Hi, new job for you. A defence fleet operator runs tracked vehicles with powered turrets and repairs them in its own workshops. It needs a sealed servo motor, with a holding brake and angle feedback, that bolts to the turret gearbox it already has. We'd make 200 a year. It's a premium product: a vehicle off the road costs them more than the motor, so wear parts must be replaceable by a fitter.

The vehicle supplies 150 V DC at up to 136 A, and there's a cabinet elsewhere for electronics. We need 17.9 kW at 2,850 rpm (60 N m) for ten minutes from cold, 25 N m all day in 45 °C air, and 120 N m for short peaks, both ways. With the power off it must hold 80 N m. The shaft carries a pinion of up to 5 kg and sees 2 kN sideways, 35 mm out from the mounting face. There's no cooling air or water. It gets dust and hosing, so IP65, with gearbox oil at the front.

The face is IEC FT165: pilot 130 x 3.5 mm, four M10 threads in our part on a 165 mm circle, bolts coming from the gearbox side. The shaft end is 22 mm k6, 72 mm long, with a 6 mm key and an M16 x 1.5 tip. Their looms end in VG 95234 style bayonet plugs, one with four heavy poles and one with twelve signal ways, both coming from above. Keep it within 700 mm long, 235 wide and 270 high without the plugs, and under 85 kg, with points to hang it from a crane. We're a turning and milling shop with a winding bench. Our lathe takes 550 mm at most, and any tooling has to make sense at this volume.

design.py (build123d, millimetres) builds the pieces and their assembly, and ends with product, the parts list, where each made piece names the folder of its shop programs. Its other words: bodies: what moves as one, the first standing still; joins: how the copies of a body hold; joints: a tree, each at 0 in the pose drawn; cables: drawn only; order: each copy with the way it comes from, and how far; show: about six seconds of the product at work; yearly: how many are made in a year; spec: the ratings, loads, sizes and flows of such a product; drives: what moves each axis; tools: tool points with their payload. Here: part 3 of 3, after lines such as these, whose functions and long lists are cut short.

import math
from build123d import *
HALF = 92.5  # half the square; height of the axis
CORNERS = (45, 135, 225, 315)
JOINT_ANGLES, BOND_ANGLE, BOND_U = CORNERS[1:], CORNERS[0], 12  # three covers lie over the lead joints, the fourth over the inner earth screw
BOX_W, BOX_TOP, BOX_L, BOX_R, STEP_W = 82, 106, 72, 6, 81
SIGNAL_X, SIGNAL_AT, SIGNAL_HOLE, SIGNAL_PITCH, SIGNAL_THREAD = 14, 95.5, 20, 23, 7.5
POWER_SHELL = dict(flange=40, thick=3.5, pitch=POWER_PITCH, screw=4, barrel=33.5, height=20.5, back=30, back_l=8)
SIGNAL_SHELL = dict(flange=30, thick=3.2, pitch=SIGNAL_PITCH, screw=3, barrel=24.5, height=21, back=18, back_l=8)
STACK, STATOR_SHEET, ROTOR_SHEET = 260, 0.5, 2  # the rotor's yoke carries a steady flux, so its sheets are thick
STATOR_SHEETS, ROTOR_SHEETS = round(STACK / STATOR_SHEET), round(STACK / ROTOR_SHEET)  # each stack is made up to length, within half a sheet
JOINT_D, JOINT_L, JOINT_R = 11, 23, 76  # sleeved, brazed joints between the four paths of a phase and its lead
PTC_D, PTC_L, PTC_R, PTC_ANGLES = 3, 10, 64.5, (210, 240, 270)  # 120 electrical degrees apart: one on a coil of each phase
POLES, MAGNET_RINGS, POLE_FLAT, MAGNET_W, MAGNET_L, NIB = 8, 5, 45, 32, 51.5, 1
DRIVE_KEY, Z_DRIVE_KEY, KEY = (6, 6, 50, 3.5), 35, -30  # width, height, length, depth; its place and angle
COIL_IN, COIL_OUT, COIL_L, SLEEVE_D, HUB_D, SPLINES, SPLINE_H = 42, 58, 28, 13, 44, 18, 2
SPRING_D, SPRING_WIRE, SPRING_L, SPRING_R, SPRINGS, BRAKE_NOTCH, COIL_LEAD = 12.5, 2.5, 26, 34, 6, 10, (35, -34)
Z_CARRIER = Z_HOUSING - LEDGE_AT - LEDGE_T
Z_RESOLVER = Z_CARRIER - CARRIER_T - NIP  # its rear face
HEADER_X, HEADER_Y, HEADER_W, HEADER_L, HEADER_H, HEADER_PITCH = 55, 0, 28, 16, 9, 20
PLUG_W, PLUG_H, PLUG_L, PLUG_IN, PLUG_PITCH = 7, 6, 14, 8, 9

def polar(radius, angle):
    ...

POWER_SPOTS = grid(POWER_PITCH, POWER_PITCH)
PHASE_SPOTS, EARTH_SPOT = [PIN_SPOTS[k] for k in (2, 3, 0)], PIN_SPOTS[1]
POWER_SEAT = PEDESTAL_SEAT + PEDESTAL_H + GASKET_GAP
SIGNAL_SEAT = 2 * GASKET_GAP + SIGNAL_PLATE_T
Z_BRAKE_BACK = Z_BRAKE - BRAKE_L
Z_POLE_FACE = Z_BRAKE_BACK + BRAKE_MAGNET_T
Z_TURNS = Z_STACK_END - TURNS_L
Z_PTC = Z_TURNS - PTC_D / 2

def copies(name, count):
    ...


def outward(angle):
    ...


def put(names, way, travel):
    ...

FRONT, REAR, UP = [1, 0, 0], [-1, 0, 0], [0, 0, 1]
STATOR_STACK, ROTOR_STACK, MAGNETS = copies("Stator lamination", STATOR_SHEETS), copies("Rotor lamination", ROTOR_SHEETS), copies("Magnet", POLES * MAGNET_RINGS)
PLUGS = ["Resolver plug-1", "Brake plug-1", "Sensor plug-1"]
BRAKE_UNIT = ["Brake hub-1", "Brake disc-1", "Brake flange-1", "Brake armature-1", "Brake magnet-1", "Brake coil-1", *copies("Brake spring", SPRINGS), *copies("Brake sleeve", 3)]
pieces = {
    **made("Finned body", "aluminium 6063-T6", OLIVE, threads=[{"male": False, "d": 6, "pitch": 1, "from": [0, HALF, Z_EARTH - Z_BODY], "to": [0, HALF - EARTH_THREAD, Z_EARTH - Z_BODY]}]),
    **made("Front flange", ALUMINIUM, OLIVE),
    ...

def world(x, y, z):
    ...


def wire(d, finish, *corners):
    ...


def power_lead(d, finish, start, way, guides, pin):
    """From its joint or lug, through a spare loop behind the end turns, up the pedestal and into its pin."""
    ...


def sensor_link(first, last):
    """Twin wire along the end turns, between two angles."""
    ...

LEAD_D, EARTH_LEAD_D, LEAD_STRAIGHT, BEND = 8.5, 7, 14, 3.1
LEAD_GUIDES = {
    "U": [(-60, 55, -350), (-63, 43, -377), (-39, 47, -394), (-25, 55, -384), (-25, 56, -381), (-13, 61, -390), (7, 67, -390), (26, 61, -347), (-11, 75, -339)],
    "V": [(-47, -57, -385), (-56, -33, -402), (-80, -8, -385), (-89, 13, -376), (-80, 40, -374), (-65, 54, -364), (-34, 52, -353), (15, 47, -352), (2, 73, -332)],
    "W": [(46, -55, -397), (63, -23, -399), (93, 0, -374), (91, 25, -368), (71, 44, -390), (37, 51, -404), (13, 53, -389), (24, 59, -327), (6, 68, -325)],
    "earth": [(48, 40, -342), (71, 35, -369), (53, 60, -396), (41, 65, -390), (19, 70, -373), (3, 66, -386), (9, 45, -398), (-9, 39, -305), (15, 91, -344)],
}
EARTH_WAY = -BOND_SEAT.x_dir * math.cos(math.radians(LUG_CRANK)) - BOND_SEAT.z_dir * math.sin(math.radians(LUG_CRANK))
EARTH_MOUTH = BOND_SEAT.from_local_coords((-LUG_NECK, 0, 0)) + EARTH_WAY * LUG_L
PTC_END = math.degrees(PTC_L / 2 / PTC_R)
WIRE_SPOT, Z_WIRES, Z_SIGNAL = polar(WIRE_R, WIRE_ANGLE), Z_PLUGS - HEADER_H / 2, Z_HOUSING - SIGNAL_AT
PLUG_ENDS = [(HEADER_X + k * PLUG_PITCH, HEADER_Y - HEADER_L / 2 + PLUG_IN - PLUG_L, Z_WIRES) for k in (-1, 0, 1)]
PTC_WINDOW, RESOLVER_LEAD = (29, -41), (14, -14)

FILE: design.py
cables = [
    *[power_lead(LEAD_D, f"{colour} rubber", Vector(*polar(JOINT_R, angle), Z_TURNS), Vector(0, 0, -1), LEAD_GUIDES[phase], pin)
      for phase, colour, angle, pin in zip("UVW", ("red", "white", "black"), JOINT_ANGLES, PHASE_SPOTS)],
    power_lead(EARTH_LEAD_D, "green rubber", EARTH_MOUTH, EARTH_WAY, LEAD_GUIDES["earth"], EARTH_SPOT),
    *[sensor_link(a + PTC_END, b - PTC_END) for a, b in zip(PTC_ANGLES, PTC_ANGLES[1:])],
    wire(3, "#2f5fae plastic", (PTC_L / 2, -PTC_R, Z_PTC), (*WIRE_SPOT, Z_PTC - 2), (*WIRE_SPOT, Z_BRAKE_BACK - 5), (*PTC_WINDOW, Z_CARRIER + 8),
         (*PTC_WINDOW, Z_WIRES), (PLUG_ENDS[2][0], -32, Z_WIRES), PLUG_ENDS[2]),
    wire(3, "red plastic", (*COIL_LEAD, Z_POLE_FACE - COIL_L - 1), (*COIL_LEAD, Z_WIRES), (PLUG_ENDS[1][0], -28, Z_WIRES), PLUG_ENDS[1]),
    wire(4, "grey plastic", (*RESOLVER_LEAD, Z_RESOLVER), (*RESOLVER_LEAD, Z_RESOLVER - 15), (PLUG_ENDS[0][0], -43, Z_WIRES - 7), PLUG_ENDS[0]),
    wire(5.5, "grey plastic", (HEADER_X, HEADER_Y + HEADER_L / 2, Z_WIRES), (HEADER_X, 20, Z_WIRES), (SIGNAL_X, 54, Z_WIRES),
         (SIGNAL_X, 78, Z_SIGNAL), (SIGNAL_X, BOX_TOP + SIGNAL_SEAT - SIGNAL_SHELL["back_l"], Z_SIGNAL)),
]

stator_steps = [
    *[put(sheet, FRONT, 5) for sheet in STATOR_STACK],
    put("Slot insulation-1", REAR, STACK + 10),
    {"put": ["Winding-1"], "in_place": "wound"},
    put(copies("PTC sensor", 3), REAR, 10),
]
flange_steps = [
    {"put": ["Front flange-1"]},
    put("Front liner-1", REAR, 50),
    put("Wave spring-1", REAR, 50),
    put("Front dowel-1", REAR, 25),
    put("Body O-ring-1", REAR, 15),
]
shield_steps = [
    {"put": ["Rear shield-1"]},
    put("Rear liner-1", FRONT, 35),
    put("Rear dowel-1", FRONT, 45),
    put("Body O-ring-2", FRONT, 15),
    put("Housing O-ring-1", REAR, 15),
]
rotor_steps = [
    {"put": ["Shaft-1"]},
    put("Balance plate-1", REAR, 390),
    put("Core key-1", outward(KEY), 40),
    *[put(sheet, REAR, 385) for sheet in ROTOR_STACK],
    put("Balance plate-2", REAR, 125),
    put("Core nut-1", REAR, 115),
    *[put(magnet, outward(KEY + k * 360 / POLES), 15) for k, magnet in enumerate(MAGNETS)],
    {"put": ["Retaining band-1"], "in_place": "wound"},
    put(["Front bearing inner-1", "Front bearing outer-1"], FRONT, 115),
    put("Bearing retainer-1", REAR, 65),
    put(["Rear bearing inner-1", "Rear bearing outer-1"], REAR, 60),
    put("Lock washer-1", REAR, 40),
    put("Bearing nut-1", REAR, 40),
    put("Hub key-1", outward(KEY), 20),
    put("Stub pin-1", REAR, 15),
    {"group": "shield", "steps": shield_steps},
    put("@shield", REAR, 65),
    put(copies("Retainer screw", 4), REAR, 50),
]


def cover_steps(k):
    sets = [("Side gasket", 1), ("Side cover", 1), ("Side washer", 4), ("Side screw", 4)]
    return [put(copies(name, count * (k + 1))[-count:], outward(CORNERS[k]), 35) for name, count in sets]


def under_pedestal_head(name, k):
    """A base screw or its washer goes in sideways under the pedestal's head, then down."""
    along, across = POWER_SPOTS[k]
    return {"put": [f"{name}-{k + 1}"], "path": [[0, 0, 15], [along, across, 0]]}


order = [
    {"put": ["Finned body-1"]},
    {"group": "flange", "steps": flange_steps},
    put("@flange", FRONT, 30),
    put(copies("Flange screw", 4), FRONT, 60),
    {"group": "stator", "steps": stator_steps},
    put("@stator", REAR, 370),  # both are at 130 C and wet with epoxy; the stack stops on the flange's spigot and cures there, standing upright
    # All power wiring is done now, while the body's rear end is open: the leads go up the pedestal with their pins crimped on, the
    # receptacle is pushed onto the pins above it, and the spare length is drawn back as it comes down
    *[put(name, outward(BOND_ANGLE), 35) for name in ("Earth lug-1", "Lug washer-1", "Earth screw-1")],
    put("Power gasket-1", UP, 20),
    put("Pedestal-1", UP, 30),
    *[under_pedestal_head(name, k) for name in ("Power washer", "Pedestal screw") for k in range(4)],
    put("Power gasket-2", UP, 35),
    put(["Power receptacle-1", "Power insert-1", *copies("Power pin", 3), "Earth pin-1"], UP, 35),
    put(copies("Power washer", 8)[4:], UP, 35),
    put(copies("Power screw", 4), UP, 35),
    {"group": "rotor", "steps": rotor_steps},
    put("@rotor", REAR, 460),  # the sensor's plug goes through the shield's hole 100 before the shield is home
    put(copies("Shield screw", 4), REAR, 45),
    put("Grommet-1", REAR, 45),
    put(BRAKE_UNIT, REAR, 40),  # the hub goes on first, and the brake over it
    put(copies("Brake screw", 3), REAR, 90),
    put("Stub shaft-1", REAR, 75),
    put("Resolver key-1", outward(KEY), 20),
    put("Rear housing-1", REAR, 115),
    *[{"put": [screw], "path": [[-62, 0, 0], [30 * v for v in outward(a)]]} for screw, a in zip(copies("Housing screw", 4), CORNERS)],
    put("Resolver carrier-1", REAR, 50),
    put(copies("Carrier screw", 3), REAR, 35),
    put(["Resolver stator-1", "Resolver rotor-1"], REAR, 45),
    put("Rotor cap-1", REAR, 25),
    put("Tail washer-1", REAR, 25),
    put("Tail screw-1", REAR, 130),
    put("Resolver clamp-1", REAR, 25),
    put("Socket strip-1", REAR, 25),
    put(copies("Small screw", 5), REAR, 25),  # the resolver's stator is turned to the back EMF before its clamp is tightened
    *[{"put": [name], "path": [[0, 0, -PLUG_IN - 1], [-25, 0, 0]]} for name in PLUGS],
    *[put(name, UP, 30) for name in ("Signal gasket-1", "Signal plate-1", "Signal gasket-2", ["Signal receptacle-1", "Signal insert-1"], copies("Signal screw", 4))],
    {"group": "cover", "steps": [{"put": ["Rear cover-1"]}, put("Cover O-ring-1", FRONT, 15)]},
    put("@cover", REAR, 20),
    put([*copies("Cover screw", 2), *copies("Eye bolt", 2)], REAR, 30),
    *[step for k in range(len(CORNERS)) for step in cover_steps(k)],
    *[put(name, UP, 30) for name in ("Earth stud-1", "Earth boss-1", "Earth washer-1", "Earth thin nut-1", "Earth washer-2", "Earth nut-1", "Nameplate-1")],
    put(copies("Lifting lug", 2), UP, 40),
    put(copies("Lifting screw", 8), UP, 40),
    put("Lip seal-1", FRONT, 85),
    put("Drive key-1", outward(KEY), 20),
]

# Every screw that has no locking washer is set with medium thread-locking compound, which the list leaves out
joins = [
    *[[a, b, "glue"] for a, b in zip(STATOR_STACK, STATOR_STACK[1:])],  # baked bonding varnish
    *[[a, b, "glue"] for a, b in zip(ROTOR_STACK, ROTOR_STACK[1:])],  # coated with epoxy, and cured under the core nut's squeeze
    *[[sheet, "Finned body-1", "press"] for sheet in (STATOR_STACK[0], STATOR_STACK[-1])],  # the body shrinks onto every sheet
    [STATOR_STACK[STATOR_SHEETS // 2], "Finned body-1", "glue"],  # the hot-cured epoxy bonds it to every sheet
    ["Slot insulation-1", STATOR_STACK[0], "glue"],  # the impregnating resin bonds it to every sheet
    ["Winding-1", "Slot insulation-1", "glue"],
    *[[sensor, "Winding-1", "glue"] for sensor in copies("PTC sensor", 3)],
    *[[magnet, ROTOR_STACK[int((k // POLES + 0.5) * ROTOR_SHEETS / MAGNET_RINGS)], "glue"] for k, magnet in enumerate(MAGNETS)],  # glued to every sheet under it
    ["Retaining band-1", MAGNETS[0], "glue"],  # its resin bonds it to every magnet
    *[[part, "Shaft-1", "press"] for part in ("Front bearing inner-1", "Rear bearing inner-1", "Drive key-1")],
    ["Stub pin-1", "Shaft-1", "press"],
    ["Resolver key-1", "Stub shaft-1", "press"],
    *[[part, "Front flange-1", "press"] for part in ("Front liner-1", "Lip seal-1", "Front dowel-1")],
    *[[part, "Rear shield-1", "press"] for part in ("Rear liner-1", "Rear dowel-1", "Grommet-1")],
    *[[name, "Socket strip-1", "press"] for name in PLUGS],  # each plug is held by its latch
    ["Nameplate-1", "Finned body-1", "glue"],
]

product = {
    "name": "Sealed servo motor 150 V, 17.9 kW (S2 10 min), with brake and resolver",
    "yearly": 200,
    "pieces": pieces,
    "bodies": {
        "frame": ["Finned body-1"],
        "rotor": ["Shaft-1", "Drive key-1", "Core key-1", "Hub key-1", *copies("Balance plate", 2), *ROTOR_STACK, *MAGNETS, "Retaining band-1", "Core nut-1",
                  "Front bearing inner-1", "Rear bearing inner-1", "Lock washer-1", "Bearing nut-1", "Brake hub-1", "Brake disc-1",
                  "Stub pin-1", "Stub shaft-1", "Resolver key-1", "Resolver rotor-1", "Rotor cap-1", "Tail washer-1", "Tail screw-1"],
    },
    "joins": joins,
    "joints": [{"name": "shaft", "type": "hinge", "on": "frame", "moves": "rotor", "at": world(0, 0, 0), "axis": FRONT}],
    "drives": [{"joint": "shaft", "by": ["Winding-1", "Magnet-1"], "rated": 60, "peak": 120, "speed": 2850 * 6, "brake": True}],
    "tools": [{"on": "Shaft-1", "at": world(0, 0, Z_DRIVE_KEY), "payload_kg": 5}],  # pinion or coupling
    "cables": cables,
    "order": order,
    "show": [{"move": {"shaft": 90}, "seconds": 1}, {"move": {"shaft": -90}, "seconds": 1}, {"move": {"shaft": 1080}, "seconds": 3, "steady": True}, {"move": {"shaft": 720}, "seconds": 1}],
    "spec": {
        "size": [635.5, 210, round(HALF + POWER_SEAT + POWER_SHELL["height"], 1)],
        "grams": 77000,
        "volts": 150,
        "watts": 20400,
        "ip": 65,
        "mates": [["Front flange-1", "PCD 165"]],
        "loads": [{"joint": "shaft", "newton_metres": 120}, {"on": "Shaft-1", "newtons": 2000, "way": [0, 0, -1], "at": world(0, 0, Z_DRIVE_KEY)}],
    },
}
